Sheet metal shops with a flat-bed laser lose cutting time when two people and a crane change the sheets. They need a gantry robot that lays a raw sheet on the laser's shuttle table and takes the cut work away. The cut parts stay tabbed in their skeleton, so the work comes off as one sheet.

Raw stacks arrive, and cut work leaves, on pallets. A forklift handles them at the front while the robot works. The shop is dry but dusty, the sheets may be oily, and the cell runs two shifts. The site provides the fence, floor anchors and control cabinet. A mains failure must not drop a sheet, and the emergency stop is category 1 under ISO 13850.

We build 60 a year. We have cutting, forming, welding, casting, machining, moulding, printing, heat treatment and coating, in house or close by, and the usual suppliers of drives, pneumatics and controls.

| Need | Target or limit |
|---|---|
| Sheets | steel, 3,000 x 1,500 mm, 1 to 8 mm |
| Load on the head | 400 kg |
| Raw stack; stack of cut work | 3,000 kg each, with pallet |
| Pallet | 3,000 x 1,500 x 100 mm |
| Middle of stack to middle of laser table | 4.4 m |
| Laser table | slats 1,700 mm long, along the sheet's short side, 3 mm thick at 65 mm pitch, tops 950 mm above the floor, 80 mm free depth between them and beyond their ends |
| Speed | 1 m/s across, 0.4 m/s up and down |
| Floor | 11 m across, 11.5 m front to back |
| Height, anything moving included | 5 m |
| Mass without sheets | 8 t |
| Supply | three-phase 400 V, air at 6 bar |

## Design

**1. What the floor leaves for the portal**

An 8 mm sheet weighs 283 kg (4.5 m² x 8 mm x 7,850 kg/m³), so 400 kg governs the head. A separate unloading head would need its own parking place, as long again as a head. With the tines drawn out, my head is 3.97 m long, which would make the portal nearly 14 m. One head therefore does both jobs. The 4.4 m between centres, one open head and two 420 mm legs make 9.2 m, and I build 10 m.

**2. Two stacks in one place**

Side by side, the second stack would add another deck, at least 1.66 m wide, and take the 10 m portal to nearly 11.7 m. Instead, one cart passes under the other. The high deck stands at 900 mm and the low one at 450 mm. Under the high cart's cross tubes, 366 mm remain above the low deck. A 100 mm pallet and 3 t of sheet (85 mm) leave 181 mm.

**3. A beam that doesn't twist**

The mast hangs 500 mm behind the beam's centre. Mast, head and sheet are estimated at 1.7 t, so they twist the beam with 8.3 kNm. The beam is a welded box of 10 mm S235 plate, 420 x 500 mm. An open section of the same plates would be over a thousand times softer in torsion. The whole moving mass, estimated at 2.1 t, bends the box 3.4 mm at mid-span if I count it as simply supported (FL³/48EI).

Four size 45 blocks on two rails carry the carriage. Two 52 mm rollers bear on the beam's back, 440 mm lower. Even if they took the whole overhang, each would see 9.4 kN against a rating of 29 kN. Their eccentric collars set the mast plumb.

**4. Crossing at 1 m/s and stopping**

A belt over this travel would stretch, so I use a module 3 rack. The pinion has 30 teeth and the reducer is 10:1.
- The motor's 18.6 N m gives 4.1 kN before losses, and it turns at 2,120 rpm of its 3,000.
- The 9.7 kN peak puts 437 N m on a 900 N m reducer and slows 2.1 t at 4.6 m/s².
- The carriage holds 1,050 J at full speed, and each end buffer takes 1,700 J.

**5. Lifting without a large motor**

The hanging 1.7 t pulls 16.7 kN. The lift motor gives 17.8 kN after losses, through 60:1 and a 180 mm pinion, which leaves almost nothing for acceleration. A counterweight would add its mass to the traverse. Two 100 mm cylinders pull up instead, with 5.2 kN at 3.5 bar, fed from a 60 litre receiver in the right leg. Without air, the hanging load puts 1,500 N m on the reducer, which is rated at 1,800 N m, and 25 N m on the 43 N m brake.

The mast is a 300 x 300 x 8 mm tube. At its lowest, with the head and sheet (estimated at 1.3 t) braking sideways, it bends about 0.6 mm.

**6. Holding thin and oily sheet**

Twenty-four 120 mm cups stand in three circuits of eight. At 0.6 bar of vacuum over the 114 mm inside the lip they hold 14.7 kN against 3.9 kN of sheet. Peak braking drags the sheet with 1.84 kN. An oily grip of 0.2 on the spare force gives 2.2 kN. That is only 1.2 times, where a vacuum grip is usually given at least 1.5. At the 0.1 that cup makers' tables give for oily metal it is 1.1 kN, or 0.6 times, and the sheet slides. A raw sheet is therefore drawn up between the stripper combs, which stop a slide after 20 mm, and the tines close under it too, about 80 mm over its stack, and open again as far over the slats. The controller lets a raw sheet cross only with the tines shut. Whether raw stacks lie straight enough to pass the combs must be checked, and the combs tested with a sliding sheet. This costs about 10 s a sheet, for 0.7 m of tine stroke at 0.2 m/s and 150 mm of cup stroke at 0.1 m/s, both there and back.

Each cup has a saving valve, and 23 of them stand on sprung stems. The last one, at a corner, sits on its own cylinder and rises 25 mm first, to peel the top sheet off the stack. A probe checks that only one sheet came.

**7. Cups and tines in the same space**

The cups must reach below the tines to pick, yet the tines must close under them. The cups therefore stand on their own frame, which four 63 mm cylinders raise by 150 mm. They pull 6.7 kN, which leaves 2.8 kN for the frame above a full load. The lips then stand 45 mm over the tines.

**8. Getting under the cut work**

Two combs of 28 tines close from both sides between the slats, in every second gap. The tines are 30 x 2.5 mm S355 tube in turned acetal sleeves. Forty-eight lie under the sheet, at 82 N each, and bend with 45 N m at the sleeve, or 33 MPa.

Separate motors could let the combs run skew. One 1.5 kW worm gearmotor instead turns a cross shaft, whose two pinions each run between opposed racks. Dragging the tines from under 400 kg takes about 1.2 kN at a friction of 0.3. The loaded tines also lever against both ends of their sleeves, which can add 4.6 kN at a friction of 0.2 (48 x 474 N). That uses up the drive's rated 5.7 kN and leaves only its 10 kN peak in reserve. Fixed stripper combs, 20 mm outside the sheet, hold the work back.

**9. Carts with nothing electric on board**

Motors on the carts would trail cables where the forklift works. A 10B-1 chain loop between the right rails draws each cart with 2 kN, from a gearmotor at the rear end. The left wheels are flanged and the right ones plain, so the gauge may be 8 mm out without jamming a cart.

**10. Cables and hoses**

Power, feedback and air run as three looms from the right leg, each in its own lane through two energy chains. A board on the mast serves the head's sensors and valves, so one signal cable goes down to it.

**Making, at 60 a year**

- This volume pays for drilling jigs, not for dies or moulds. Frames are sawn tube and cut S235 plate, welded and painted.
- Seats for the rails, the two long racks and the roller track are milled after welding, because welding moves them. Each bar gives up 2.5 mm.
- Main pinions: 42CrMo4, hobbed, with hardened teeth. Wheels: C45, turned.
- Bought: rails, long racks, motors, reducers, cylinders, cups, chains, buffers and sensors.

**Assembly and service**

1. Stand the legs, level them on their jack screws and bolt on the beam with its rails and rack.
2. Join mast and carriage on trestles, set them on the blocks and turn the roller collars until the mast is plumb.
3. Fit the traverse drive and shift its plate to set the backlash. The lift drive's mount shifts the same way.
4. Build the head and bolt it under the mast on levelling shims.
5. Lay the energy chains and looms, then the tracks with their draw chains, and add the carts.

Tines come out singly after two set screws. Lubricators brush both main meshes.

**Check against the brief**

The model that follows still has the short hoses named at the end. They hold up its release, because the tines can close only when the cup frame rises fully.

| Target | Verdict |
|---|---|
| Sheets, 1 to 8 mm | size met; peeling 1 mm sheet to be tested |
| 400 kg | cups met for lifting, 3.7 times, but not for peak braking on oily sheet, 0.6 to 1.2 times (section 6); loaded tines to be tested |
| 3,000 kg stacks | to be tested; the low cart's long tubes reach about 110 MPa and sag about 12 mm |
| Pallet | size met; it needs 104 mm sockets for the two locating cones on each cart, which the buyer must still agree to |
| 4.4 m between centres | met, 4.74 m before the limit switch trips |
| Laser table | depth met, guide beams reach 65 of the 80 mm below the sheet, beyond the slats' ends; width not shown, 54 mm stripper fingers in 62 mm gaps leave 4 mm a side, against which the errors of slats and head must be added up |
| 1 and 0.4 m/s | across met, at 2,120 rpm; raising a full load at 0.4 m/s takes up to 4.9 kW from a 4.4 kW motor for about 3 s, to be tested |
| Floor | met, 10.0 x 10.1 m of 11 x 11.5 m |
| Height | met, 4.53 m of 5 m with the mast up |
| 8 t | estimated 6.4 t, to be weighed |
| 400 V, 6 bar | met, the motors take three-phase 400 V and the pneumatics 6 bar or less |
| Category 1 stop | the right leg has a two-channel button; the safety relay in the site's cabinet must let the drives brake and cut their power after 0.5 s; to be tested |
| Two shifts, dust | not shown; rail blocks have wipers, but racks and tine sleeves lie open, and their life must be worked out from the buyer's sheets per shift |
| Forklift at the front | one cart parks there while the head serves the other; its gearmotor has a brake to hold it, but an interlock that keeps that motor off during loading must still be settled with the site |
| Mains failure | not met until the short hoses let the tines close, since a raw sheet on its cups alone falls once the air runs out; brakes drop and the ejectors stay open; with tines under the sheet the cups must hold alone only at stack and table, and holding time as air runs out is to be tested there, as is the sheet's fall of up to 45 mm onto closed tines |

Weak spots I accept or must still correct:
- The sleeves have 1.5 mm of play all round. A fully loaded tine tip can sink about 15 mm. Set-down leaves just that much over the stack, so it must start higher.
- With an end buffer fully pressed in, the open head clears the right leg by 15 mm.
- The leg joints aren't faced after welding, so levelling the legs must take up the error. That cures tilt, not bowed plates, which would have to be faced.
- Two straight hoses between the inner cups pass under tubes of the head, and meet them after 41 mm of the cup frame's 150 mm. They need longer loops before the cup frame can rise fully. Their route is still to be worked out: it must dip about 110 mm below the valves' ports, with only 10 mm between cup bar and tube, and the rear hose must also get round the switch that reports the cups drawn up.

design.py (build123d, millimetres) builds the pieces and their assembly, and ends with product, the parts list, where each made piece names the folder of its shop programs. Its other words: bodies: what moves as one, the first standing still; joins: how the copies of a body hold; joints: a tree, each at 0 in the pose drawn; stops: copies that meet at the end of a range; couples: gears, screws, belts and cables; springs: their two ends; order: each copy with the way it comes from, and how far; show: about six seconds of the product at work; stands: false if it is held, hung or bolted down; mounted: what a wall, door or bench holds; slings: cloth or cord fast to two bodies; carries: the load of its use; yearly: how many are made in a year; spec: the ratings, loads, sizes and flows of such a product; drives: what moves each axis; tools: tool points with their payload; unit: two parts of one bought reducer or screw; harnesses: wires and cables with their ends, holds and runs, cut to length. Part 1 of 6:

FILE: design.py
"""Gantry loader and unloader for 3000 x 1500 sheets: portal, carriage, mast, cup and fork head, two carts."""
import math

from build123d import *


PX, PY, PZ, NX, NY, NZ = (1, 0, 0), (0, 1, 0), (0, 0, 1), (-1, 0, 0), (0, -1, 0), (0, 0, -1)
COARSE = {3: 0.5, 4: 0.7, 5: 0.8, 6: 1, 8: 1.25, 10: 1.5, 12: 1.75, 16: 2, 20: 2.5}  # ISO 261
CLEAR = {3: 3.2, 4: 4.5, 5: 5.5, 6: 6.6, 8: 9, 10: 11, 12: 13.5, 16: 17.5, 20: 22}  # ISO 273
SUNK_HEAD = 2.24  # ISO 10642, in diameters; the jig sinks cones, not counterbores
# Seats are machined on the portal mill, after welding and stress relief
SEAT_STOCK, LANE_STOCK, SEAT_PLAY = 2.5, 0.5, 0.2  # milled off a pad, and off a plate; a rail's room between its shoulders, one of which it is set against
EDGE_BREAK = 0.5  # ground off the open cut edges of large pieces before painting; small pieces are tumbled


def box_tube(w, h, wall, r):
    return {"type": "box", "w": w, "h": h, "wall": wall, "r": r}


def flat_bar(w, h):
    return {"type": "rect", "w": w, "h": h}


def row(count, pitch):
    return [(k - (count - 1) / 2) * pitch for k in range(count)]


def grid(xs, ys):
    return [(x, y) for x in xs for y in ys]


def corners(x, y):
    return grid((-x, x), (-y, y))


# ---- Portal ----
PORTAL_LENGTH, PORTAL_HEIGHT = 10000, 2900
SECTION, DEPTH = 420, 500  # of beam and legs: seen from the front, and front to back
SHOULDER_R, KNEE_R = 420, 180
SPLIT_Z = 2250  # the beam is bolted onto the legs here
LEG_X = (PORTAL_LENGTH - SECTION) / 2
BEAM_UNDER = PORTAL_HEIGHT - SECTION
BEAM_WALL, LEG_WALL, COVER_WALL, THICK = 10, 8, 3, 25
BEAM_INSIDE = DEPTH - 2 * BEAM_WALL
LEG_INSIDE, LEG_DEEP = SECTION - 2 * LEG_WALL, DEPTH - 2 * LEG_WALL
FOOT_LENGTH, FOOT_HEIGHT, BASE_LENGTH = 1900, 900, 1860
TOE_HEIGHT, TOE_SLOPE, TOE_R, ANKLE_R = 254, 25, 100, 350
TOE_COVER = {"wall": COVER_WALL, "width": LEG_INSIDE - 2, "legs": (40, 480, 182), "bends": ((90 - TOE_SLOPE, ANKLE_R), (TOE_SLOPE - 90, 93)),
             "holes": [(leg, along, y, CLEAR[6]) for leg, along in ((0, 18), (2, 100)) for y in (-150, 150)], "open edges": (PY, NY, NX, PX)}
TOE_COVER_TOP = 837
TOE_SCREWS = [(y, TOE_COVER_TOP - along - THICK) for leg, along, y, _ in TOE_COVER["holes"] if leg == 0]
COVER_BAR = flat_bar(40, 10)
ANCHORS, ANCHOR_HOLE = corners(130, 560) + corners(130, 820), 28  # M24
JACKS = corners(130, 690)  # M20
EARTH_SCREW, EARTH_DUCT, EARTH_DUCT_D = (0, 850), (0, 740), 50  # M8, and the way to the floor duct
EARTH_WASHER = (8.4, 15, 0.8)  # DIN 6798 A, under each earth lug: it bites into the bare steel and locks the screw
LEG_RIBS, LEG_WINDOW = (850, 1600), (280, 360)
JOINT_BOLTS = grid(row(4, 100), (-190, 190)) + corners(150, 65)  # M20
JOINT_DOWELS, JOINT_WINDOW = [(-150, 0), (150, 0)], (140, 280)
CENTRE_WEB, SIDE_WEB, END_WEB = 2400, 2400, 1400  # butt welded from plates that fit the laser's table
SHOULDER_TAIL, KNEE_TAIL = 40, BEAM_UNDER - KNEE_R - SPLIT_Z
TOP_FLANGE = (PORTAL_LENGTH / 2 - SHOULDER_R - SHOULDER_TAIL) / 2
BOTTOM_FLANGE = (PORTAL_LENGTH / 2 - SECTION - KNEE_R - KNEE_TAIL) / 2
END_PLATE = PORTAL_HEIGHT - SHOULDER_R - SHOULDER_TAIL - SPLIT_Z
KNEE_STRIP = {"wall": BEAM_WALL, "width": BEAM_INSIDE, "legs": (KNEE_TAIL, KNEE_TAIL), "bends": ((90, KNEE_R),), "holes": [], "open edges": (PY, NY, NX, PZ)}
SHOULDER_COVER = {"wall": COVER_WALL, "width": BEAM_INSIDE - 2, "legs": (SHOULDER_TAIL - 1, SHOULDER_TAIL - 1), "bends": ((90, SHOULDER_R - COVER_WALL),),
                  "holes": [(leg, along, y, CLEAR[6]) for leg, along in ((0, 19), (1, 20)) for y in (-150, 150)], "open edges": (PY, NY, NX, PZ)}
SNAP_RIM, SNAP_BARB, SNAP_WALL = (3, 1.5), (0.5, 4), 2  # of plugs and grommets: how far each stands out, and its length
PORT_D, PORT_Z, END_PORT = 130, 2690, (4760, 2650)  # capped hand holes
DIAPHRAGMS, BEAM_WINDOW = [s * x for x in (450, 1350, 2250, 3250, 4300) for s in (-1, 1)], (320, 240)
RUNG, RUNG_SLOT, RUNG_PITCH = (40, 8), (8, 14), 30  # cables are tied to these strips, between two slots
LEG_RUNG, BEAM_RUNG = (-30, 1400), (4450, 2700)

# ---- Profile rails: rail width, height, hole pitch, screw, counterbore and its depth; block height, gap, width, body, flange, length, steel, holes, thread ----
RAIL_45 = {"w": 45, "h": 38, "pitch": 105, "screw": 12, "bore": 20, "sink": 17, "top": 60, "gap": 9.5, "wide": 120, "body": 86, "flange": 22, "long": 139, "steel": 97, "holes": corners(40, 50), "thread": 12}
RAIL_35 = {"w": 34, "h": 29, "pitch": 80, "screw": 8, "bore": 14, "sink": 12, "top": 48, "gap": 7.5, "wide": 100, "body": 68, "flange": 18, "long": 112, "steel": 80, "holes": corners(31, 41), "thread": 10}
RAIL_25 = {"w": 23, "h": 22, "pitch": 60, "screw": 6, "bore": 11, "sink": 9, "top": 36, "gap": 5.5, "wide": 70, "body": 48, "flange": 14, "long": 84, "steel": 58, "holes": corners(22.5, 28.5), "thread": 8}

# ---- Traverse ----
CARRIAGE_X, TRAVERSE = 1880, (-4400, 650)
X_RAIL_Y, X_BLOCK_X = 185, 260
X_RAILS, X_PADS = (36, 34), 2  # holes in a rail's two lengths; bars under each rail and the rack; no joint of a rail lies beside the other's, or over a seam
X_PAD_HOLES = (sum(X_RAILS) + 2) // X_PADS  # with one for the stop at each end of the rail
RAIL_PAD, RACK_PAD, RAIL_STOP, RAIL_STOP_LENGTH = flat_bar(70, 22), flat_bar(25, 22), flat_bar(40, 20), 70
X_SEAT = PORTAL_HEIGHT + RAIL_PAD["h"] - SEAT_STOCK
X_RACK = {"module": 3, "teeth": 106, "side": 29, "holes": 8, "back": 9}
X_PINION = {"module": 3, "teeth": 30, "face": 34}
X_RACKS, X_RACK_GAP = 7, 544  # lengths, and the tooth gap that the pinion stands in
X_DRIVE_Y = 45
X_PITCH_Y = X_DRIVE_Y + X_PINION["module"] * X_PINION["teeth"] / 2
BACKLASH = 0.2
X_STOP, X_BUFFER, X_STOP_RIB, X_STOP_RIBS = (110, 200, 25), (56, 2700), (250, 100), (-70, 70)  # on the beam's back; the buffer's distance from it and its height
ABSORBER = {"d": 64, "length": 225, "stroke": 50, "flange": (90, 16), "head": (48, 19), "holes": corners(35, 35)}  # takes 1.2 kJ from full speed, with 24 kN
STRIKER = (85, 90, 25)
CAM, CAM_LENGTH, X_CAM, X_CAM_LENGTH = flat_bar(20, 20), 80, flat_bar(20, 25), 200
X_LEAD, Z_LEAD, FORK_LEAD = 140, 50, 10  # a switch meets its cam so far before the buffer; traverse and lift brake from full speed in 120 and 30
LOCK_NUT, PROBE_NUT = (24, 4), (36, 5)  # flats and height
SWITCH_D, SWITCH_LENGTH, SWITCH_GAP = 18, 85, 5  # M18 x 1
X_SWITCH, Z_SWITCH = (-170, 133), (-30, 3050)
OILER_THREAD, OILER_BRUSH, OILER_REACH, OILER_GAP, OILER_TAB = 16, 14, 80, 0.3, (60, 50, 8)  # M16 x 1.5; one for each main mesh; the bristles cross the gap
# Two rollers at the back plate's foot bear on the beam's back and take the mast's overhang off the traverse blocks
ROLLER_TRACK, ROLLER_TRACK_LENGTH, ROLLER_X, ROLLER_Z = flat_bar(40, 10), 5800, 290, 2510
ROLLER = {"d": 52, "w": 24, "shoulder": (31, 0.8), "collar": (24, 18), "throw": 1, "stud": (20, 40.5), "thread": 21}  # NUKRE 52; its eccentric collar sets the mast plumb
ROLLER_Y = DEPTH / 2 + ROLLER_TRACK["h"] - SEAT_STOCK + ROLLER["d"] / 2
ROLLER_SEAT = ROLLER_Z - ROLLER["w"] / 2 - ROLLER["shoulder"][1]
X_OILER = (160, X_PITCH_Y - X_RACK["module"] - OILER_GAP - OILER_BRUSH / 2)

# ---- Carriage: x counts from the mast's centre ----
MAST, MAST_Y = box_tube(300, 300, 8, 16), 500
MAST_HALF = MAST["w"] / 2
MAST_PAD = flat_bar(50, 16)
Z_SEAT = MAST_Y - MAST_HALF - MAST_PAD["h"] + SEAT_STOCK
BACK_REAR = Z_SEAT - RAIL_35["top"] + LANE_STOCK
BACK_FRONT = BACK_REAR - THICK
PLATE_UNDER = X_SEAT + RAIL_45["top"] - LANE_STOCK
PLATE_TOP = PLATE_UNDER + THICK
PLATE_HALF, PLATE_FRONT = 350, -260
X_LANE, Z_LANE, LANE_R, Z_LANE_START = RAIL_45["wide"] + 4, RAIL_35["wide"] + 4, 10, 2370  # milled for the blocks; the cutter stops short of the drive hanger
BACK_X, BACK_Z = (-430, 390), (2360, 3102)
BACK_HOLE, BACK_HOLE_D = (330, 3050), 64
ROLLER_LUG, ROLLER_NOTCH = (80, 56, 20), (230, 20)  # a lug bridges each notch in the back plate; the notch's depth and corners
GUSSET, GUSSET_X, GUSSET_WALL = (90, 90), 105, 12
SHELF_X, SHELF_END, SHELF_TOP, SHELF_WALL = (210, 390), 600, 2830, 20
SHELF_HOLE, SHELF_HOLE_D, SHELF_RIB, SHELF_RIB_X = (345, 335), 56, (280, 160), 378
HANGER_X, HANGER_FRONT = (-240, -40), 25  # carries the lift drive under the beam
STAY_LENGTH, FRONT_STAYS, FRONT_STAY_Z, REAR_STAY = 140, (-260, 180), 3092, (352, 2600)
ADAPTER, ADAPTER_WALL, ADAPTER_HOLES, ADAPTER_HOLE = 236, 15, corners(100, 100), 14.5  # wide holes let the backlash be set
DRIVE_BLOCK, DRIVE_BLOCK_LENGTH, DRIVE_BLOCK_SCREWS = flat_bar(180, 40), 270, corners(115, 65)  # M16, reached along the motor; their play sets the backlash

# ---- Servos and reducers ----
SERVO_SIDE, SERVO_COVER, SERVO_NECK, SERVO_FLANGE = 180, 200, 170, 18
SERVO_KEY = {"w": 10, "length": 60, "hub": 3.3}  # DIN 6885, comes in the shaft
SERVO_PILOT, SERVO_SHAFT, SERVO_HOLES = 114.3, (35, 79), corners(70.7, 70.7)  # the usual 180 flange, bolt circle 200
X_SERVO_LENGTH, Z_SERVO_LENGTH = 350, 400
SOCKET_Y, X_SOCKETS, Z_SOCKETS = 117, ((-60, 250), (-15, 300)), ((-60, 190), (-60, 230))  # power, encoder
REDUCER_D, REDUCER_PILOT, REDUCER_FLANGE, X_REDUCER_LENGTH, Z_REDUCER_LENGTH = 180, 120, 20, 150, 230
REDUCER_HOLES = [(75 * math.cos(k * math.pi / 3), 75 * math.sin(k * math.pi / 3)) for k in range(6)]  # M12
OUTPUT_D, OUTPUT_LENGTH, PINION_LENGTH, PINION_HUB, PINION_SCREW = 55, 102, 82, 80, 58
PINION_KEY = {"w": 16, "h": 10, "length": 70, "shaft": 6, "hub": 4.3}  # DIN 6885 A
Z_REDUCER_RING, Z_FLANGE, Z_SPIGOT = (190, 150), (114, 78), (50, 12)  # across and long: the lift reducer's ring gear, its output flange and that one's spigot
Z_FLANGE_HOLES = [(40 * math.cos(k * math.pi / 3), 40 * math.sin(k * math.pi / 3)) for k in range(6)]  # M16; they grip with 3700 N m
X_RATIO, Z_RATIO = 10, 60

# ---- Mast ----
LIFT = (-900, 300)
SHIM, SHIMS = (44, 120, 2), corners(180, 85)  # ground to suit, to level the head
MAST_FOOT_Z, MAST_LENGTH, MAST_CAP = 1490 + SHIM[2], 2735, 6
MAST_FOOT, MAST_SEAT = (410, 320), (410, 400)
SHIM_HOLES = (-40, 40)
MAST_BOLTS, MAST_DOWELS = [(x, y + step) for x, y in SHIMS for step in SHIM_HOLES], [(x, 0) for x, _ in SHIMS[::2]]
Z_RAIL_LENGTH, Z_RAIL_X, Z_RAIL_MID, Z_BLOCKS = 2400, 105, 2960, (2432, 3052)  # the lower blocks' screws are reached under the beam
Z_RAIL_HOLES = row(30, RAIL_35["pitch"])
Z_RACK = {"module": 4, "teeth": 120, "side": 39, "holes": 12, "back": 12}  # on the mast's left side
Z_PINION = {"module": 4, "teeth": 45, "face": 40}
Z_DRIVE = (-86, 210, 2220)
Z_PITCH_Y = Z_DRIVE[1] + Z_PINION["module"] * Z_PINION["teeth"] / 2
Z_RACK_GAP, RACK_BAR, RACK_BAR_EDGE, RACK_DOWELS = 36, flat_bar(100, 18), 12, 3
RACK_SEAT = RACK_BAR["h"] - SEAT_STOCK
CYLINDER_X, CYLINDER_Y = 270, 430
BORE, STROKE, CYLINDER_CAP, CAP_LENGTH, CYLINDER_BODY = 100, 1350, 110, 75, 1550
CYLINDER_HOLES, COLLAR, ROD_D, ROD_THREAD = corners(44.5, 44.5), (55, 38), 25, 40  # ISO 15552, bore 100
BUFFER = {"d": 50, "h": 50, "thread": 10, "stud": 20}
Z_BUFFER = (240, 515)
ROD_Z, COUPLER, ROD_NUT, LUG_POST = SHELF_TOP - SHELF_WALL - BUFFER["h"] - LIFT[1], (45, 90), 10, flat_bar(40, 40)
LUG_TOP = ROD_Z - ROD_NUT - COUPLER[1]
LUG_REACH, LUG_Y, LUG_WALL, LUG_RIB, LUG_RIB_Y = 165, (380, 600), 20, (150, 150), 500
MAST_STOP, STOP_RIB = (120, 50), (110, 150)

# ---- Energy chains and cable ways ----
X_CHAIN = {"w": 106, "h": 60, "inside": (88, 44), "pitch": 62.5, "dividers": (-16, 6.5)}
Z_CHAIN = {"w": 90, "h": 36, "inside": (76, 25), "pitch": 52, "dividers": ()}
CHAIN_H, CHAIN_R, CHAIN_WALL = Z_CHAIN["h"], 100, 1.2  # the links are drawn as skins
CHAIN_TAB, CLAMP_BACK = 45, 25  # an end bracket's length; the clamp's distance from the last link
CLAMP, CLAMP_SCREWS, LANES = (108, 20), (-48, 48), {"power": -30.3, "feedback": -4.8, "air": 25.5}
CHAIN_Y, CHAIN_FIXED_X, CHAIN_MOVING_X = -69, 3485, -520
CHAIN_UPPER = 36 * X_CHAIN["pitch"]
CHAIN_LOWER = CHAIN_FIXED_X - CARRIAGE_X - CHAIN_MOVING_X + CHAIN_UPPER
TRAYS, TRAY_WALL, TRAY_LENGTH, TRAY_FLOOR = 4, 2, 1690, 114
TRAY = {"wall": TRAY_WALL, "width": TRAY_LENGTH, "legs": (46, TRAY_FLOOR, 46), "bends": ((90, 2), (90, 2)),
        "holes": [(1, TRAY_FLOOR / 2 + y, TRAY_LENGTH / 2 - CHAIN_TAB + CLAMP_BACK, CLEAR[6]) for y in CLAMP_SCREWS], "open edges": (PY, NY, NX)}
CHAIN_LOW = PORTAL_HEIGHT + TRAY_WALL + X_CHAIN["h"] / 2
CHAIN_HIGH = CHAIN_LOW + 2 * CHAIN_R
CABLE_SLOT, CABLE_SLOT_X = (220, 100, 15), 3690
CHAIN_BRACKET = {"wall": 6, "width": 120, "legs": (38, CHAIN_HIGH - X_CHAIN["h"] / 2 - PLATE_TOP - 24, 184), "bends": ((90, 6), (-90, 6)),
                 "holes": [(0, 15, y, CLEAR[8]) for y in (-25, 25)] + [(2, 127, y, 6) for y in CLAMP_SCREWS]}
CHAIN_BRACKET_X, CHAIN_CHEEK = -312, (200, 80, 4)  # a cheek's length, that of its top, and its wall
MAST_CHAIN_X, MAST_CHAIN_Y, MAST_CHAIN_Z, MAST_CHAIN_RUN = -360, 560, 3290, 9 * Z_CHAIN["pitch"]
CHAIN_POST, CHAIN_POST_WINDOW, CHAIN_POST_WINDOW_Z = (140, 800, 8), (90, 140), 3160
DUCT, DUCT_Z = {"type": "channel", "w": 120, "h": 30, "wall": 6}, (1820, 4200)
DUCT_Y = MAST_CHAIN_Y + 2 * CHAIN_R + CHAIN_H / 2
DUCT_CLAMPS, DUCT_ARMS = (MAST_CHAIN_Z - CLAMP_BACK, 2800, 2330, 1860), (2050, 3000, 4000)
CABLE_D = {"x power": 12, "z power": 13, "fork power": 11, "encoder": 7, "sensor": 5, "valves": 6, "head": 8, "air": 10, "balance": 16, "vacuum": 8}
LOOMS = {"Beam": (("x power", "z power", "fork power"), ("encoder", "encoder", "sensor", "sensor", "head"), ("air", "balance", "balance")),
         "Carriage": (("fork power",), ("head",), ("air", "balance")), "Mast": (("fork power",), ("head",), ("air",))}
PANEL, PANEL_Z, PANEL_OPENING, PANEL_SCREWS = (340, 260, 5), 1080, (290, 210), corners(158, 118)  # on the back of the right leg
BIG_SOCKETS = [(-70, -65), (0, -65), (70, -65), (-110, 0), (-55, 0)]  # X, Z and fork power; X and Z encoder
SMALL_SOCKETS = [(0, 0), (45, 0), (90, 0), (25, 65)]  # X and Z limit, head, stop button
AIR_INLETS, STOP_BUTTON = [(-40, 65), (-115, -65)], (110, 65)
RECEIVER_D, RECEIVER_HEIGHT, RECEIVER_DOOR, RECEIVER_SCREWS = 360, 750, (370, 765), [(-40, 300), (40, 300)]
RECEIVER_PORTS = [(-35, 0), (0, 0), (35, 0)]

# ---- Head: x and y count from the mast's centre ----
LIP_Z, TINE_Z, FRAME_Z = 1100, 1190, 1390
CUP_LIFT = 150  # let down, the lips are 40 under the guide beams; drawn up, they are 45 over the tines
FRAME_TUBE, CROSS_TUBE, CUP_TUBE = box_tube(80, 100, 4, 8), box_tube(40, 100, 6, 8), box_tube(40, 60, 3, 5)
FRAME_TOP, FRAME_UNDER = FRAME_Z + FRAME_TUBE["h"] / 2, FRAME_Z - FRAME_TUBE["h"] / 2
CROSS_Y, CROSS_SPLIT, CROSS_HALF = 845, 50, 1074  # a cross beam is two tubes, with the racks between them
CROSS_IN, CROSS_OUT = CROSS_Y - CROSS_SPLIT - CROSS_TUBE["w"] / 2, CROSS_Y + CROSS_SPLIT + CROSS_TUBE["w"] / 2
CROSS_GAP = 2 * CROSS_SPLIT - CROSS_TUBE["w"]
END_HOLE_X, PASS_HOLE = 930, 50
HOSE_STAYS, RUNNER_STAYS, PEEL_STAY = (330, -330), (800, 180, -180, -800), 1140
SIDE_X, MIDDLE_Y, SHORT_X = 750, 165, 150
FRAME_HALF = FRAME_TUBE["w"] / 2
SIDE_LENGTH, MIDDLE_LENGTH, SHORT_LENGTH = 2 * CROSS_IN, 2 * (SIDE_X - FRAME_HALF), CROSS_IN - MIDDLE_Y - FRAME_HALF
OUTER_CUPS, INNER_CUPS, CUP_ROWS = row(4, 410), (-615, -310, 310, 615), (460, 1000, 1400)  # the cups stay 40 inside the sheet's ends
CUP_FRAME_GAP, CUP_UNDER = 10, FRAME_UNDER - 5 - CUP_LIFT  # the cup frame rises between the head's tubes
CUP_ARM_START = CROSS_OUT + CUP_FRAME_GAP
CUP_ARM_LENGTH, CUP_RAIL_LENGTH, CUP_BAR_LENGTH = CUP_ROWS[2] - CUP_TUBE["w"] / 2 - CUP_ARM_START, 1290, SIDE_X - SHORT_X - 2 * (FRAME_HALF + CUP_FRAME_GAP)
CUP_TUBE_Z, CUP_TOP = CUP_UNDER + CUP_TUBE["h"] / 2, CUP_UNDER + CUP_TUBE["h"]
RUNNER, RUNNER_X, RUNNER_PAD = box_tube(80, 50, 4, 8), sum(OUTER_CUPS[2:]) / 2, (160, 76, 10)
LIFTER = {"bore": 63, "body": (162, 78, 200), "yoke": (158, 70, 16), "gap": 4, "guides": (-62, 62), "guide": 25, "rod": 20}  # guided cylinder
LIFTER_SCREWS, YOKE_SCREWS, LIFTER_PAD, LIFTER_PAD_LENGTH = grid((-40, 40), (13, 57)), corners(65, 24), flat_bar(90, 32), 120  # M8 and M10
LIFTER_Y = CROSS_IN - LIFTER_PAD["h"] + SEAT_STOCK - LIFTER["body"][1] / 2
LIFTER_Z = CUP_UNDER + CUP_LIFT + RUNNER_PAD[2] + LIFTER["yoke"][2] + LIFTER["gap"]
LIFTER_PORT = (96, -15, 105)  # one on each side and one on top, all to the rod's side of the piston; spare ones are plugged
CUP_SWITCH, CUP_SWITCH_TAB = (230, CUP_ROWS[0]), (110, 50, 8)  # reports the cups drawn up
CUP_D, CUP_HEIGHT, CUP_THREAD, CUP_STROKE = 120, 32, (13.16, 1.337, 9), 12  # G1/4
STEM_D, STEM_HEAD, STEM_SHOULDER, STEM_LENGTH, STEM_BORE, STEM_THREAD = 13.94, (22, 18), 128, 142, 7, 12  # M12 x 1
GUIDE_BORE, GUIDE_D, GUIDE_NOSE, GUIDE_FLANGE, GUIDE_LENGTH = 14, 20, (18, 17), (27, 6), 98  # M20 x 1.5
STEM_SLOT, GUIDE_SCREW = {"w": 3.2, "h": 3, "length": 17, "shaft": 1.8}, GUIDE_NOSE[1] + GUIDE_FLANGE[1] / 2  # keep the stem from turning
GUIDE_Z = CUP_UNDER - GUIDE_NOSE[1] - GUIDE_FLANGE[1]
CUP_SPRING = {"wire": 1.6, "outer": 22, "active_coils": 5, "free_length": 36, "fitted_length": 29}
STEM_Z = LIP_Z + CUP_HEIGHT
STEM_SLOT_AT = GUIDE_Z + GUIDE_SCREW - STEM_Z - CUP_STROKE / 2
VALVE_Z, VALVE_PORT = STEM_Z + STEM_SHOULDER, (18, 35)
PEEL_CUP, PEEL = (OUTER_CUPS[0], CUP_ROWS[2]), {"bore": 40, "stroke": 25, "barrel": 70, "nose": 71, "port": (0, -38, 14)}  # this cup rises first, and bends the top sheet's corner off the stack
PEEL_VALVE_Z = CUP_TOP + PEEL["barrel"] + 2
GUIDE_BEAM, GUIDE_BEAM_X, COMB_LENGTH, GUIDE_END = box_tube(180, 100, 3, 6), 1080, 3640, 25
GUIDE_TOP = TINE_Z + GUIDE_BEAM["h"] / 2
HANGER_FOOT, HANGER_WALL, GUIDE_PAD, HANGER_SCREWS = (160, 300), 12, 15, corners(55, 115)
HANGER_GUSSET, HANGER_RIB = (65, 160), (65, 150)  # outside the hanger; inside it, at the foot and under the tube
HANGER_UNDER = GUIDE_TOP + GUIDE_PAD + HANGER_WALL
TINE, TINES, TINE_TIP, TINE_MITRE = {"type": "tube", "d": 30, "wall": 2.5}, row(28, 130), 780, 55  # round, to pass drilled holes
SLEEVE_D, SLEEVE_COLLAR, SLEEVE_LENGTH, SLEEVE_BORE = 50.08, (55, 25), 230, 33
CIRCLIP_GROOVE, CIRCLIP_AT = (47, 2.15), SLEEVE_COLLAR[1] + GUIDE_BEAM["w"] + 0.5  # DIN 471 50 x 2
SPINE, SPINE_X, SPINE_HOLE, TINE_SCREWS = box_tube(70, 70, 6, 9), 1950, 30.5, (-16, 16)
COMB_OUT = SPINE_X + SPINE["w"] / 2
TINE_LENGTH = COMB_OUT - TINE_TIP - TINE["d"] / 2 * math.tan(math.radians(TINE_MITRE))  # along its axis
FORK_STROKE = 700
STRIPPER_X, STRIPPER_WALL, STRIPPER_TUBE, STRIPPER_TONGUE = 770, 6, box_tube(40, 30, 3, 5), 100  # its face is 20 from the sheet's edge, and the open tips are 10 behind it
STRIPPER_TINES, STRIPPER_FINGER, STRIPPER_BACK = row(12, TINES[1] - TINES[0]), (54, 36), (45, 68)  # a finger straddles each tine, and goes between the same slats
STRIPPER_LENGTH, STRIPPER_TIP_R = len(STRIPPER_TINES) * (TINES[1] - TINES[0]), 2
ARM, ARM_START, ARM_YS = box_tube(40, 70, 4, 6), -90, (-CROSS_Y - CROSS_SPLIT, CROSS_Y - CROSS_SPLIT)  # of the right comb; the left is the same, turned round
FORK_RAIL_LENGTH, FORK_RAIL_MID, FORK_BLOCKS = 1480, 330, (340, 1020)
FORK_RAIL_HOLES = row(25, RAIL_25["pitch"])
FORK_RAIL_PAD = flat_bar(30, 10)
FORK_SEAT = FRAME_TOP + FORK_RAIL_PAD["h"] - SEAT_STOCK
ARM_PAD_Z, ARM_PAD, BLOCK_PAD = FORK_SEAT + RAIL_25["top"], 10, (90, 80)
ARM_UNDER = ARM_PAD_Z + ARM_PAD
POST_FOOT, POST_SCREWS, ARM_GUSSET = (80, 92), corners(28, 34), (70, 110)  # M8, into a pad of the foot's size on the spine
SPINE_TOP = TINE_Z + SPINE["h"] / 2
POST_SEAT = SPINE_TOP + ARM_PAD
POST_LENGTH = ARM_UNDER - POST_SEAT - SHIM[2] - ARM_PAD  # shims, ground to suit, set the spine in line with the sleeves, and each rack to its pinion
FORK_PINION = {"module": 2, "teeth": 22, "face": 54}
FORK_RACK, FORK_RACK_LENGTH, FORK_RACK_GAPS, FORK_RACK_LANE = flat_bar(22, 30), 880, range(-5, 117), 35
RACK_POST, RACK_POST_SCREWS = flat_bar(50, 20), (-12, 12)
RACK_POSTS = (ARM_START + RACK_POST["w"] / 2, ARM_START + FORK_RACK_LENGTH - RACK_POST["w"] / 2)
FORK_RACK_OFF = FORK_PINION["module"] * (FORK_PINION["teeth"] / 2 - 1) + FORK_RACK["h"] / 2  # from the pinion's axis to a rack's middle
SHORT_POST = ARM_PAD_Z - SHIM[2] - FRAME_Z - FORK_RACK_OFF - FORK_RACK["h"] / 2
LONG_POST = SHORT_POST + 2 * FORK_RACK_OFF
FORK_BUFFER = {"d": 25, "h": 20, "thread": 6, "stud": 10}
FORK_STOP_X = ARM_START + FORK_RACK_LENGTH + FORK_BUFFER["h"]
FORK_BUFFERS = [(s * (FORK_RACK_LANE - CROSS_SPLIT), s * FORK_RACK_OFF) for s in (1, -1)]
SHAFT_D, STUB_D, STUB, PIN_AT, PIN_D = 25, 23.75, (112, 160), 138, 8  # measured from the pinion's middle
TORQUE_TUBE, TORQUE_TUBE_LENGTH = {"type": "tube", "d": 40, "wall": 8}, 1460
BEARING_BOLTS, BEARING_FLANGE, BEARING_SCREW = (-49.5, 49.5), 12, 31.4  # FYTB 25, for M10
GEARBOX, GEARBOX_HOLES, MOTOR_PAD = 132, corners(40, 35), (100, 130, 25)
WORM_SIZE, CART_MOTOR_D, FORK_MOTOR_D = 63, 156, 176  # centre distance; cowls of IEC frames 80 and 90
SHAFT_KEY = {"w": 8, "h": 7, "length": 50, "shaft": 4, "hub": 3.3}  # DIN 6885 A
GEARBOX_KEY_AT, GEARBOX_SHAFT = 50, 100  # from its mounting face
FORK_DRIVE_AT = CROSS_OUT - CROSS_Y + MOTOR_PAD[2]
CART_SOCKET, FORK_SOCKET = (100, 155, 120), (250, 165, 16)  # on the gearmotor's inverter
SWITCH_POST, SWITCH_POST_Y, FORK_SWITCHES = (50, 185, 8), 723, (ARM_UNDER + 17, ARM_UNDER + 53)
EJECTOR, EJECTOR_AT, EJECTOR_SCREWS, EJECTOR_PLATE = (160, 80, 60), (-RUNNER_X, 575), [(0, -52), (0, 52)], (170, 130, 8)
EJECTOR_PORTS, EJECTOR_TOP = dict(zip(("Front", "Middle", "Rear", "Peel"), row(4, 20))), {"lift": -60, "air": 10, "socket": 60}
PROBE_AT, PROBE_D, PROBE_LENGTH, PROBE_PLATE = (-290, 290), 30, 140, (60, 115, 8)  # M30 x 1.5
PROBE_Z, PROBE_NOSE = LIP_Z + 2, (22, 25)  # the nose springs in further than cups and stems together
BOX_Z, BOX_BACK, BOX_SIDE, BOX_WIDTH = 1870, 172, 62, 260  # on the mast's back
BOARD, BOARD_UP, BOARD_HOLES, STANDOFF = (238, 70, 1.6), 22, grid((-113, 0, 113), (29,)) + grid((-113, 113), (-12,)), (4.2, 16)
GLANDS, GLAND_HOLE, GLAND_THREAD, GLAND_OUT, BOX_SCREWS = (-84, -40, -4, 30, 64, 98), 16.3, 10, 20, corners(90, 66)
BOX_LIP, CLINCH_HOLE = 14, 5.4  # for M4 clinch nuts
BOX = {"wall": 2, "width": BOX_WIDTH, "legs": (BOX_LIP, BOX_SIDE, BOX_BACK, BOX_SIDE, BOX_LIP), "bends": ((90, 2),) * 4,
       "holes": [(leg, BOX_LIP / 2, y, CLINCH_HOLE) for leg in (0, 4) for y in (-60, 60)] + [(2, BOX_BACK / 2 + z, x, CLEAR[6]) for x, z in BOX_SCREWS]
       + [(2, BOX_BACK / 2 + BOARD_UP + z, x, STANDOFF[0]) for x, z in BOARD_HOLES] + [(1, BOX_SIDE - GLAND_OUT, x, GLAND_HOLE) for x in GLANDS]}
BOX_LID = {"wall": 2, "width": BOX_BACK + 8, "legs": (66, BOX_WIDTH + 1, 66), "bends": ((90, 2),) * 2,
           "holes": [(1, (BOX_WIDTH + 1) / 2 + x, z, CLEAR[4]) for x, z in corners(60, (BOX_BACK - BOX_LIP) / 2)]}

# ---- Tracks and carts ----
TRACK_X, TRACK_Y, CHANNEL_LENGTH = -2350, -1450, 5000
CHANNEL = {"type": "channel", "w": 80, "h": 30, "wall": 5}  # two of them back to back for an I-section
LOW_GAUGE, HIGH_GAUGE = 570, 960  # from the middle to a rail
TRACK_MID, TRACK_GAP = (LOW_GAUGE + HIGH_GAUGE) / 2, HIGH_GAUGE - LOW_GAUGE - 2 * CHANNEL["h"]
TIE, TIES, TAB_LENGTH, TAB_HOLE = flat_bar(100, 10), (-4900, -1450, 1450, 4900), 70, 42
END_PLATES, TRACK_PLATE, END_PLATE_SHOULDER, END_PLATE_TOP = (4680, 4800), 15, 60, (210, 150)  # the shoulders stay under the wheels' flanges
DRAW_CHAIN = {"pitch": 15.875, "plate": 14.7, "wide": 19.6, "inner": 9.65, "roller": 10.16}  # ISO 606 10B-1; a loop for each cart lies flat between the right rails
SPROCKET_TEETH, SPROCKET_WIDTH, SPROCKET_TIP, SPROCKET_HUB, LOOP_X, DRAW_Z = 17, 9, 5.5, 45, (-75, 75), 35.5
SPROCKET_R = DRAW_CHAIN["pitch"] / 2 / math.sin(math.pi / SPROCKET_TEETH)
DRAW_RUNS = [x + s * SPROCKET_R for x in LOOP_X for s in (-1, 1)]
CART_BUFFERS, CART_BUFFER_Z, LUG_UNDER = DRAW_RUNS[1:3], 122, 95
BRIDGE_Y, BRIDGE, BRIDGE_HEIGHT = -1140, (240, 212, 6), 70
BRIDGE_SCREWS, BRIDGE_SIDES, ARCH = (-100, 100), 88, (114, 50)  # M8; from the middle to a side; the chains' way through it
IDLER_PLATE, IDLER_RING = (230, 2 * BRIDGE_SIDES - TRACK_PLATE, 20), (26, 26)
CART_DRIVE_Y, CART_DRIVE_PLATE, CART_DRIVE_SIDES = 4880, (300, 250, 15), 112
CART_DRIVE_Z = BRIDGE_HEIGHT + CART_DRIVE_PLATE[2]
SPROCKET_SHAFT, SPROCKET_SHAFT_HEAD, SPROCKET_KEY_AT = (-60, GEARBOX - 1), (32, 6), -28  # from the gearmotor's mounting face
TOW_PLATE, TOW_BLOCK, TOW_SCREWS, TOW_GRIP = ((-20, 63), 70, 20), (26, 70, 44), grid([0], (-20, 20)), 20  # the plate's wing trips the switches
CHAIN_GUIDE, CHAIN_GUIDE_Y, GUIDE_TIE, SWITCH_BLOCK = (24, 20), (-1000, 4640), flat_bar(70, 10), flat_bar(50, 30)
PAD_SWITCH, PAD_SWITCH_SCREWS, M5_GRIP = (26, 50, 14), (-15, 15), 7
CART_SWITCH_Z = LUG_UNDER - TOW_PLATE[2] - SWITCH_GAP - PAD_SWITCH[2]
SWITCH_BLOCK_HEIGHT = CART_SWITCH_Z - GUIDE_TIE["h"]
TREAD_D, FLANGE_D, TREAD_W, WHEEL_W, WHEEL_BORE = 140, 160, 63, 76, 30
AXLE_Z = CHANNEL["w"] + TREAD_D / 2
AXLE_SEAT, BEARING, BEARING_SEAT = 30.06, (25, 52, 15), 15.2  # 6205
JOURNAL, BEARING_BORE = 25.01, 51.98  # k6 and N7
CHEEK, CHEEK_Z, CHEEK_GAP, CHEEK_SCREWS, CHEEK_EYE = flat_bar(120, 20), (-50, 150), 80, (-35, 35), 42
WHEEL_HEAD, WHEEL_HEAD_LENGTH, CHEEK_DOWEL = flat_bar(90, 60), 120, 12  # milled to width; one reamed hole takes the dowels of both cheeks
WHEEL_HEAD_TOP = AXLE_Z + CHEEK_Z[1]
CHEEK_REBATE = (WHEEL_HEAD["w"] - CHEEK_GAP) / 2
DECK_WALL, DECK_PLATES = 4, 3  # the decks are butt welded from plates that fit the laser's table
LOW_DECK, LOW_Y, LOW_HEIGHT, LOW_AXLES = (1660, 4140), -2860, 450, 2010
LOW_TUBE, LOW_BEAM, LOW_RIB, LOW_RIBS = box_tube(100, 100, 5, 10), box_tube(80, 140, 6, 12), box_tube(50, 80, 3, 6), row(5, 660)
HIGH_DECK, HIGH_Y, HIGH_HEIGHT, HIGH_AXLES = (2000, 3990), 555, 900, 1955
HIGH_TUBE, HIGH_SILL, HIGH_LUGS = box_tube(80, 80, 4, 8), box_tube(80, 60, 4, 8), 1870
HIGH_LEGS = row(6, 2 * HIGH_AXLES / 5)
HIGH_LEG_LENGTH = HIGH_HEIGHT - DECK_WALL - HIGH_TUBE["h"] - WHEEL_HEAD_TOP
LOW_LUG, HIGH_LUG_WALL = flat_bar(80, 40), 50  # they meet the buffers
LOW_LUGS = (LOW_DECK[1] - LOW_TUBE["w"] + LOW_LUG["w"]) / 2
SHEET, PALLET, STACK, STACK_SHIFT = (1500, 3000, 3), 100, 30, (-60, 195)
LOCATOR = {"d": 100, "land": 15, "tip": 16, "h": 90, "play": 4}  # two cones under each pallet catch it from 44 aside and hold it within 2
LOCATORS = [(LOW_GAUGE, HIGH_LEGS[4] - STACK_SHIFT[1]), (-LOW_GAUGE, HIGH_LEGS[1] - STACK_SHIFT[1])]  # from the pallet's middle; over a tube on both carts
LOW_TRAVEL, HIGH_TRAVEL = ([TRACK_Y - y + s * (END_PLATES[0] - BUFFER["h"] - lugs) for s in (-1, 1)] for y, lugs in ((LOW_Y, LOW_LUGS), (HIGH_Y, HIGH_LUGS)))
TOWS, CART_LEAD = (LOW_LUGS - LOW_LUG["w"] / 2, HIGH_LUGS - HIGH_LUG_WALL / 2), 40
PARKED = (LOW_TRAVEL[0] + CART_LEAD, HIGH_TRAVEL[0] + CART_LEAD)
STATIONS = (MAST_Y - LOW_Y - STACK_SHIFT[0], MAST_Y - HIGH_Y - STACK_SHIFT[1])
CART_SWITCHES = [(y + tow + parked - TRACK_Y, y + tow + station - TRACK_Y, END_PLATES[0] - BUFFER["h"] - TOW_PLATE[1])  # parked, under the head, rear end
                 for y, tow, parked, station in zip((LOW_Y, HIGH_Y), TOWS, PARKED, STATIONS)]
GUIDE_TIES = sorted({*CART_SWITCHES[0], *CART_SWITCHES[1], 500, 2500})


# ---- Features that many pieces share ----
def at(x=0, y=0, z=0, up=PZ, along=None):
    """A place whose z points along up and whose x points along along."""
    return Location(Plane((x, y, z), along or (PY if up[0] else PX), up))


def profile(section, less=0):
    """A stock section across X; less is taken off its top."""
    kind = section["type"]
    with BuildSketch(Plane.YZ) as sketch:
        if kind == "box":
            RectangleRounded(section["w"], section["h"], section["r"])
            offset(amount=-section["wall"], mode=Mode.SUBTRACT)
        elif kind == "rect":
            with Locations((0, -less / 2)):
                Rectangle(section["w"], section["h"] - less)
        elif kind == "channel":
            Rectangle(section["w"], section["h"], align=(Align.CENTER, Align.MIN))
            with Locations((0, section["wall"])):
                Rectangle(section["w"] - 2 * section["wall"], section["h"], align=(Align.CENTER, Align.MIN), mode=Mode.SUBTRACT)
        else:
            Circle(section["d"] / 2)
            if kind == "tube":
                Circle(section["d"] / 2 - section["wall"], mode=Mode.SUBTRACT)
    return sketch.sketch


def bar(section, length, less=0):
    extrude(profile(section, less), amount=length / 2, both=True)


def span(xs, ys, mode=Mode.ADD):
    """A rectangle from edge to edge."""
    with Locations((xs[0], ys[0])):
        Rectangle(xs[1] - xs[0], ys[1] - ys[0], align=Align.MIN, mode=mode)


def block(xs, ys, zs, mode=Mode.ADD):
    with Locations((xs[0], ys[0], zs[0])):
        Box(xs[1] - xs[0], ys[1] - ys[0], zs[1] - zs[0], align=Align.MIN, mode=mode)


def disc(d, z0, z1, mode=Mode.ADD):
    with Locations((0, 0, (z0 + z1) / 2)):
        Cylinder(d / 2, abs(z1 - z0), mode=mode)


def hexagon(flats, z0, z1, mode=Mode.ADD):
    with BuildSketch(Plane.XY.offset(z0)) as sketch:
        RegularPolygon(flats / 2, 6, major_radius=False)
    extrude(sketch.sketch, amount=z1 - z0, mode=mode)


def holes(d, places, depth=None):
    with Locations(*places):
        Hole(d / 2, depth)


def blind_threads(d, places, depth, pitch=None):
    """Tapped holes; the tap drill goes three pitches deeper and leaves its point."""
    pitch = pitch or COARSE[d]
    core, floor = round(d - pitch, 1), depth + 3 * pitch
    with Locations(*places):
        disc(d, -depth, 0, Mode.SUBTRACT)
        disc(core, -floor, 0, Mode.SUBTRACT)
        with Locations((0, 0, -floor)):
            Cone(0, core / 2, 0.3 * core, align=(Align.CENTER, Align.CENTER, Align.MAX), mode=Mode.SUBTRACT)


def rims(part, d, *heights):
    """The circular edges of that diameter at those heights."""
    return [e for e in part.edges().filter_by(GeomType.CIRCLE) if abs(2 * e.radius - d) < 0.01 and any(abs(e.arc_center.Z - z) < 0.01 for z in heights)]


def break_edges(part, *ways):
    """All edges of the faces that lie furthest out in each of those ways."""
    faces = [face for way in ways for face in part.faces().group_by(Axis((0, 0, 0), way))[-1]]
    outlines = {edge for face in faces for edge in face.edges()}
    chamfer([edge for edge in part.edges() if edge in outlines], EDGE_BREAK)


def break_mouths(tube):
    """Of the holes in both sides of a tube."""
    sides = tube.faces().filter_by(Axis.Y).sort_by(Axis.Y)
    chamfer([mouth for side in (sides[0], sides[-1]) for mouth in side.edges().filter_by(GeomType.CIRCLE)], EDGE_BREAK)


def leg_starts(sheet):
    """Where each flat leg of a bent sheet begins, on its underside. The first runs along X; a positive angle folds up."""
    starts = [Location()]
    for length, (angle, radius) in zip(sheet["legs"], sheet["bends"]):
        centre = radius + sheet["wall"] if angle > 0 else -radius
        starts.append(starts[-1] * Pos(length, 0, centre) * Rot(0, -angle, 0) * Pos(0, 0, -centre))
    return starts


def sheet_holes(sheet, d, outside=False):
    """The mouths of a bent sheet's holes of one size: on its upper side, or on its underside."""
    side = Rot(180, 0, 0) if outside else Pos(0, 0, sheet["wall"])
    return [leg_starts(sheet)[leg] * Pos(along, y) * side for leg, along, y, size in sheet["holes"] if size == d]


def bent_sheet(sheet):
    wall, half, starts = sheet["wall"], sheet["width"] / 2, leg_starts(sheet)
    with BuildPart() as part:
        for start, length in zip(starts, sheet["legs"]):
            with Locations(start):
                block((0, length), (-half, half), (0, wall))
        for start, length, (angle, radius) in zip(starts, sheet["legs"], sheet["bends"]):
            with BuildSketch(Plane(start * at(length, up=PX))):
                span((-half, half), (0, wall))
            axis = Axis((length, 0, radius + wall), NY) if angle > 0 else Axis((length, 0, -radius), PY)
            revolve(axis=axis.located(start), revolution_arc=abs(angle))
        if "open edges" in sheet:
            break_edges(part, *sheet["open edges"])
        for d in sorted({hole[3] for hole in sheet["holes"]}):
            holes(d, sheet_holes(sheet, d), wall)
    return part.part


def plain_plate(length, width, wall):
    with BuildPart() as plate:
        with BuildSketch():
            Rectangle(length, width)
        extrude(amount=wall)
    return plate.part


def dressed_plate(length, width, wall):
    with BuildPart() as plate:
        add(plain_plate(length, width, wall))
        break_edges(plate, PZ, NZ)
    return plate.part


def plain_bar(section, length):
    with BuildPart() as piece:
        bar(section, length)
    return piece.part


def dressed_bar(section, length):
    with BuildPart() as piece:
        bar(section, length)
        break_edges(piece, PX, NX)
    return piece.part


def rail_seat(section, size, screws):
    """The seat is sunk into the welded bar, which leaves a shoulder on each side of the rail."""
    top, length = section["h"] / 2, screws * size["pitch"]
    with BuildPart() as pad:
        bar(section, length)
        block(row(2, length), row(2, size["w"] + SEAT_PLAY), (top - SEAT_STOCK, top), Mode.SUBTRACT)
        holes(size["screw"], grid(row(screws, size["pitch"]), [0]))
    return pad.part


def countersinks(d, places):
    with Locations(*places):
        CounterSinkHole(CLEAR[d] / 2, SUNK_HEAD * d / 2, counter_sink_angle=90)


def drilled_plate(size, radius, d, places):
    with BuildPart() as plate:
        with BuildSketch():
            RectangleRounded(*size[:2], radius)
        extrude(amount=size[2])
        holes(d, places)
    return plate.part


def rung(length):
    with BuildPart() as strip:
        with BuildSketch():
            Rectangle(length, RUNG[0])
            with GridLocations(RUNG_PITCH, 0, 2 * round(min(length, 300) / RUNG_PITCH / 2), 1):
                Rectangle(*RUNG_SLOT, mode=Mode.SUBTRACT)
        extrude(amount=RUNG[1])
    return strip.part


def gusset(legs, wall, land=10):
    """A corner plate with blunt tips."""
    with BuildPart() as plate:
        with BuildSketch():
            Polygon((0, 0), (legs[0], 0), (legs[0], land), (land, legs[1]), (0, legs[1]), align=None)
        extrude(amount=wall)
    return plate.part


def gear_outline(gear):
    """Involute teeth, 20 degrees, one of them on +X."""
    module, teeth, pressure = gear["module"], gear["teeth"], math.radians(20)
    pitch = module * teeth / 2
    base, tip, root = pitch * math.cos(pressure), pitch + module, pitch - 1.25 * module

    def point(r, tooth, side):
        roll = math.acos(min(base / r, 1))
        half = (math.pi * module / 2 - BACKLASH) / (2 * pitch) + math.tan(pressure) - pressure - math.tan(roll) + roll
        angle = 2 * math.pi * tooth / teeth + side * half
        return r * math.cos(angle), r * math.sin(angle)

    radii = [max(base, root) + (tip - max(base, root)) * k / 5 for k in range(6)]
    with BuildSketch() as sketch:
        with BuildLine():
            for tooth in range(teeth):
                for side in (-1, 1):
                    Spline(*[point(r, tooth, side) for r in radii])
                    if root < base:
                        Line(point(root, tooth, side), point(base, tooth, side))
                RadiusArc(point(tip, tooth, -1), point(tip, tooth, 1), -tip)
                RadiusArc(point(root, tooth, 1), point(root, tooth + 1, -1), -root)
        make_face()
    return sketch.sketch


def tooth_gaps(module, gaps, plane):
    """A rack's tooth gaps: the pitch line is the plane's x, and the teeth point along its y."""
    quarter, slope = math.pi * module / 4, math.tan(math.radians(20))
    top, floor = quarter + 1.25 * module * slope, quarter - 1.25 * module * slope
    with BuildSketch(plane) as sketch:
        with Locations(*[(k * math.pi * module, 0) for k in gaps]):
            Polygon((-floor, -1.25 * module), (floor, -1.25 * module), (top, 1.25 * module), (-top, 1.25 * module), align=None)
    return sketch.sketch


def rack_length(rack):
    return rack["teeth"] * math.pi * rack["module"]


def rack_holes(rack):
    """Along the pitch line from the rack's start, and behind that line."""
    length = rack_length(rack)
    return [(length / 2 + x, rack["module"] - rack["side"] + rack["back"]) for x in row(rack["holes"], length / rack["holes"])]


def rack_pitch(rack):
    return rack_length(rack) / rack["holes"]


def rack_dowels(rack):
    """In the line of the screws."""
    return rack_holes({**rack, "holes": RACK_DOWELS})


def key_seat(key, d, z):
    """The floor of a keyway on the +X side of a shaft along Z."""
    return at(d / 2 - key["shaft"], 0, z, PX, PZ)


def shaft_keyway(key, d, z):
    with BuildSketch(Plane(key_seat(key, d, z))) as sketch:
        SlotOverall(key["length"], key["w"])
    extrude(sketch.sketch, amount=key["h"], mode=Mode.SUBTRACT)


def hub_keyway(key, d, z0, z1):
    block((0, d / 2 + key["hub"]), (-key["w"] / 2, key["w"] / 2), (z0, z1), Mode.SUBTRACT)


def bundle(cables):
    """How thick a loom of these cables is."""
    sizes = sorted(CABLE_D[name] for name in cables)
    return max(round(1.2 * math.hypot(*sizes), 1), sum(sizes[-2:])) if len(sizes) > 2 else sum(sizes)


# ---- Legs ----
def make_base_plate():
    with BuildPart() as plate:
        with BuildSketch():
            Rectangle(LEG_INSIDE, BASE_LENGTH)
        extrude(amount=THICK)
        holes(ANCHOR_HOLE, ANCHORS)
        holes(20, JACKS)
        holes(10, RECEIVER_SCREWS)
        holes(8, [EARTH_SCREW])
        holes(EARTH_DUCT_D, [EARTH_DUCT])
    return plate.part


def make_foot_plate():
    toe, leg = FOOT_LENGTH / 2, DEPTH / 2
    ankle = TOE_HEIGHT + (toe - leg) * math.tan(math.radians(TOE_SLOPE))
    with BuildPart() as plate:
        with BuildSketch() as outline:
            Polygon((-toe, 0), (toe, 0), (toe, TOE_HEIGHT), (leg, ankle), (leg, FOOT_HEIGHT), (-leg, FOOT_HEIGHT), (-leg, ankle), (-toe, TOE_HEIGHT), align=None)
            fillet(outline.vertices().group_by(Axis.Y)[2], ANKLE_R)
            fillet(outline.vertices().group_by(Axis.Y)[1], TOE_R)
        extrude(amount=LEG_WALL)
        break_edges(plate, PZ, NZ)
    return plate.part


def make_leg_side():
    return dressed_plate(DEPTH, SPLIT_Z - FOOT_HEIGHT, LEG_WALL)


def make_leg_face():
    with BuildPart() as plate:
        with BuildSketch():
            span(row(2, LEG_INSIDE), (0, SPLIT_Z - THICK))
        extrude(amount=LEG_WALL)
        break_edges(plate, PZ, NZ)
        holes(6, TOE_SCREWS)
    return plate.part

def make_leg_service_face():
    with BuildPart() as plate:
        with BuildSketch() as outline:
            span(row(2, LEG_INSIDE), (0, SPLIT_Z - THICK))
            span(row(2, RECEIVER_DOOR[0]), (0, RECEIVER_DOOR[1]), Mode.SUBTRACT)
            fillet(outline.vertices().group_by(Axis.Y)[1], 60)
            with Locations((0, PANEL_Z - THICK)):
                RectangleRounded(*PANEL_OPENING, 15, mode=Mode.SUBTRACT)
        extrude(amount=LEG_WALL)
        break_edges(plate, PZ, NZ)
        holes(6, TOE_SCREWS)
        with Locations((0, PANEL_Z - THICK)):
            holes(6, PANEL_SCREWS)
    return plate.part


def make_leg_rib():
    with BuildPart() as plate:
        with BuildSketch() as outline:
            Rectangle(LEG_INSIDE, LEG_DEEP)
            chamfer(outline.vertices(), 15)  # clears the corner seams
            RectangleRounded(*LEG_WINDOW, 50, mode=Mode.SUBTRACT)
        extrude(amount=LEG_WALL)
    return plate.part


def joint_plate(length, width, bolt_hole):
    with BuildPart() as plate:
        with BuildSketch():
            Rectangle(length, width)
            RectangleRounded(*JOINT_WINDOW, 30, mode=Mode.SUBTRACT)
        extrude(amount=THICK)
        holes(bolt_hole, JOINT_BOLTS)
        holes(16, JOINT_DOWELS)
    return plate.part


def make_leg_top_plate():
    return joint_plate(LEG_INSIDE, LEG_DEEP, 20)


def cover_bar(length, cover):
    with BuildPart() as piece:
        bar(COVER_BAR, length)
        holes(6, [(y, 0) for leg, _, y, _ in cover["holes"] if leg == 0])
    return piece.part


def make_toe_bar():
    return cover_bar(LEG_INSIDE, TOE_COVER)


def make_toe_cover():
    return bent_sheet(TOE_COVER)


def make_leg_rung():
    return rung(LEG_DEEP)


def make_socket_panel():
    with BuildPart() as plate:
        with BuildSketch():
            RectangleRounded(*PANEL[:2], 8)
        extrude(amount=PANEL[2])
        break_edges(plate, PZ, NZ)
        holes(CLEAR[6], PANEL_SCREWS)
        holes(25, BIG_SOCKETS)  # M25 x 1.5
        holes(16, SMALL_SOCKETS)  # M16 x 1.5
        holes(20, AIR_INLETS)  # M20 x 1.5
        holes(22.3, [STOP_BUTTON])  # IEC 60947-5-1
    return plate.part


# ---- Beam ----
def make_centre_web():
    with BuildPart() as plate:
        with BuildSketch():
            Rectangle(CENTRE_WEB, SECTION)
        extrude(amount=BEAM_WALL)
        break_edges(plate, PZ, NZ)
        holes(PORT_D, [(0, PORT_Z - BEAM_UNDER - SECTION / 2)])
    return plate.part


def make_side_web():
    return dressed_plate(SIDE_WEB, SECTION, BEAM_WALL)


def make_end_web():
    """The origin is the outer corner that stands on the leg."""
    top, under = PORTAL_HEIGHT - SPLIT_Z, BEAM_UNDER - SPLIT_Z
    with BuildPart() as plate:
        with BuildSketch() as outline:
            Polygon((0, 0), (0, top), (-END_WEB, top), (-END_WEB, under), (-SECTION, under), (-SECTION, 0), align=None)
            fillet(outline.vertices().sort_by_distance((-SECTION, under))[0], KNEE_R)
            fillet(outline.vertices().sort_by_distance((0, top))[0], SHOULDER_R)
        extrude(amount=BEAM_WALL)
        break_edges(plate, PZ, NZ)
    return plate.part


def make_ported_end_web():
    with BuildPart() as plate:
        add(make_end_web())
        holes(PORT_D, [(END_PORT[0] - PORTAL_LENGTH / 2, END_PORT[1] - SPLIT_Z)])
    return plate.part


def make_top_flange():
    return dressed_plate(TOP_FLANGE, BEAM_INSIDE, BEAM_WALL)


def make_slotted_top_flange():
    middle = 1.5 * TOP_FLANGE
    with BuildPart() as plate:
        with BuildSketch():
            Rectangle(TOP_FLANGE, BEAM_INSIDE)
            with Locations((CABLE_SLOT_X - middle, CHAIN_Y)):
                RectangleRounded(*CABLE_SLOT, mode=Mode.SUBTRACT)
        extrude(amount=BEAM_WALL)
        break_edges(plate, PZ, NZ)
        holes(6, [(CHAIN_FIXED_X + CLAMP_BACK - middle, CHAIN_Y + y) for y in CLAMP_SCREWS])
    return plate.part


def make_bottom_flange():
    return dressed_plate(BOTTOM_FLANGE, BEAM_INSIDE, BEAM_WALL)


def make_beam_diaphragm():
    with BuildPart() as plate:
        with BuildSketch() as outline:
            Rectangle(BEAM_INSIDE, SECTION - 2 * BEAM_WALL)
            chamfer(outline.vertices(), 15)  # clears the corner seams
            RectangleRounded(*BEAM_WINDOW, 50, mode=Mode.SUBTRACT)
        extrude(amount=LEG_WALL)
    return plate.part


def make_knee_strip():
    return bent_sheet(KNEE_STRIP)


def make_beam_end_plate():
    return dressed_plate(BEAM_INSIDE, END_PLATE, BEAM_WALL)


def make_beam_joint_plate():
    return joint_plate(SECTION - 2 * BEAM_WALL, BEAM_INSIDE, CLEAR[20])


def make_shoulder_bar():
    return cover_bar(BEAM_INSIDE, SHOULDER_COVER)


def make_shoulder_cover():
    return bent_sheet(SHOULDER_COVER)


def make_beam_rung():
    return rung(BEAM_INSIDE)


def make_rail_pad():
    return rail_seat(RAIL_PAD, RAIL_45, X_PAD_HOLES)


def make_rail_stop():
    with BuildPart() as stop:
        bar(RAIL_STOP, RAIL_STOP_LENGTH)
        Hole(CLEAR[12] / 2)
    return stop.part


def make_rack_pad():
    screws = X_RACKS * X_RACK["holes"] // X_PADS
    with BuildPart() as pad:
        bar(RACK_PAD, screws * rack_pitch(X_RACK), SEAT_STOCK)
        holes(8, grid(row(screws, rack_pitch(X_RACK)), [0]))
    return pad.part


def make_roller_track():
    with BuildPart() as track:
        bar(ROLLER_TRACK, ROLLER_TRACK_LENGTH, SEAT_STOCK)
    return track.part


def make_chain_tray():
    return bent_sheet(TRAY)


def make_traverse_stop():
    with BuildPart() as plate:
        with BuildSketch():
            span((0, X_STOP[0]), row(2, X_STOP[1]))
        extrude(amount=X_STOP[2])
        with Locations((X_BUFFER[0], 0)):
            holes(10, ABSORBER["holes"])
    return plate.part


def make_traverse_stop_rib():
    return gusset(X_STOP_RIB, GUSSET_WALL)


def make_traverse_cam():
    return plain_bar(X_CAM, X_CAM_LENGTH)


def make_lift_cam():
    return plain_bar(CAM, CAM_LENGTH)


def make_fork_cam():
    return plain_bar(CAM, CAM_LENGTH / 2)


# ---- Carriage ----
def make_carriage_plate():
    with BuildPart() as plate:
        with BuildSketch():
            span((-PLATE_HALF, PLATE_HALF), (PLATE_FRONT, BACK_FRONT))
        extrude(amount=THICK)
        break_edges(plate, PZ, NZ)
        with Locations(*grid([0], row(2, 2 * X_RAIL_Y))):
            block(row(2, 2 * PLATE_HALF), row(2, X_LANE), (0, LANE_STOCK), Mode.SUBTRACT)
        with Locations(*corners(X_BLOCK_X, X_RAIL_Y)):
            countersinks(12, [(x, y, THICK) for x, y in RAIL_45["holes"]])
        with Locations((0, X_DRIVE_Y)):
            Hole(REDUCER_D / 2)
            holes(12, ADAPTER_HOLES)
        holes(8, [(CHAIN_BRACKET_X - along, CHAIN_Y + y) for leg, along, y, _ in CHAIN_BRACKET["holes"] if leg == 0])
        holes(SWITCH_D, [X_SWITCH])
        holes(OILER_THREAD, [X_OILER])
    return plate.part


def make_back_plate():
    """Its y is the height above its lower edge."""
    with BuildPart() as plate:
        with BuildSketch() as outline:
            span(BACK_X, (0, BACK_Z[1] - BACK_Z[0]))
            with Locations(*grid(row(2, 2 * ROLLER_X), [0])):
                span(row(2, ROLLER_LUG[0]), (0, ROLLER_NOTCH[0]), Mode.SUBTRACT)
            fillet(outline.vertices().group_by(Axis.Y)[1], ROLLER_NOTCH[1])
        extrude(amount=THICK)
        break_edges(plate, PZ, NZ)
        with BuildSketch():
            with Locations(*grid(row(2, 2 * Z_RAIL_X), [Z_LANE_START - BACK_Z[0]])):
                RectangleRounded(Z_LANE, BACK_Z[1] - Z_LANE_START + 2 * LANE_R, LANE_R, align=(Align.CENTER, Align.MIN))
        extrude(amount=LANE_STOCK, mode=Mode.SUBTRACT)
        with Locations((0, -BACK_Z[0])):
            with Locations(*grid((-Z_RAIL_X, Z_RAIL_X), Z_BLOCKS)):
                countersinks(10, [(y, x, THICK) for x, y in RAIL_35["holes"]])
            holes(BACK_HOLE_D, [BACK_HOLE])
            holes(SWITCH_D, [Z_SWITCH])
            blind_threads(6, [at(MAST_CHAIN_X + x, BACK_Z[1], THICK / 2, PY) for x in CLAMP_SCREWS], 12)
    return plate.part
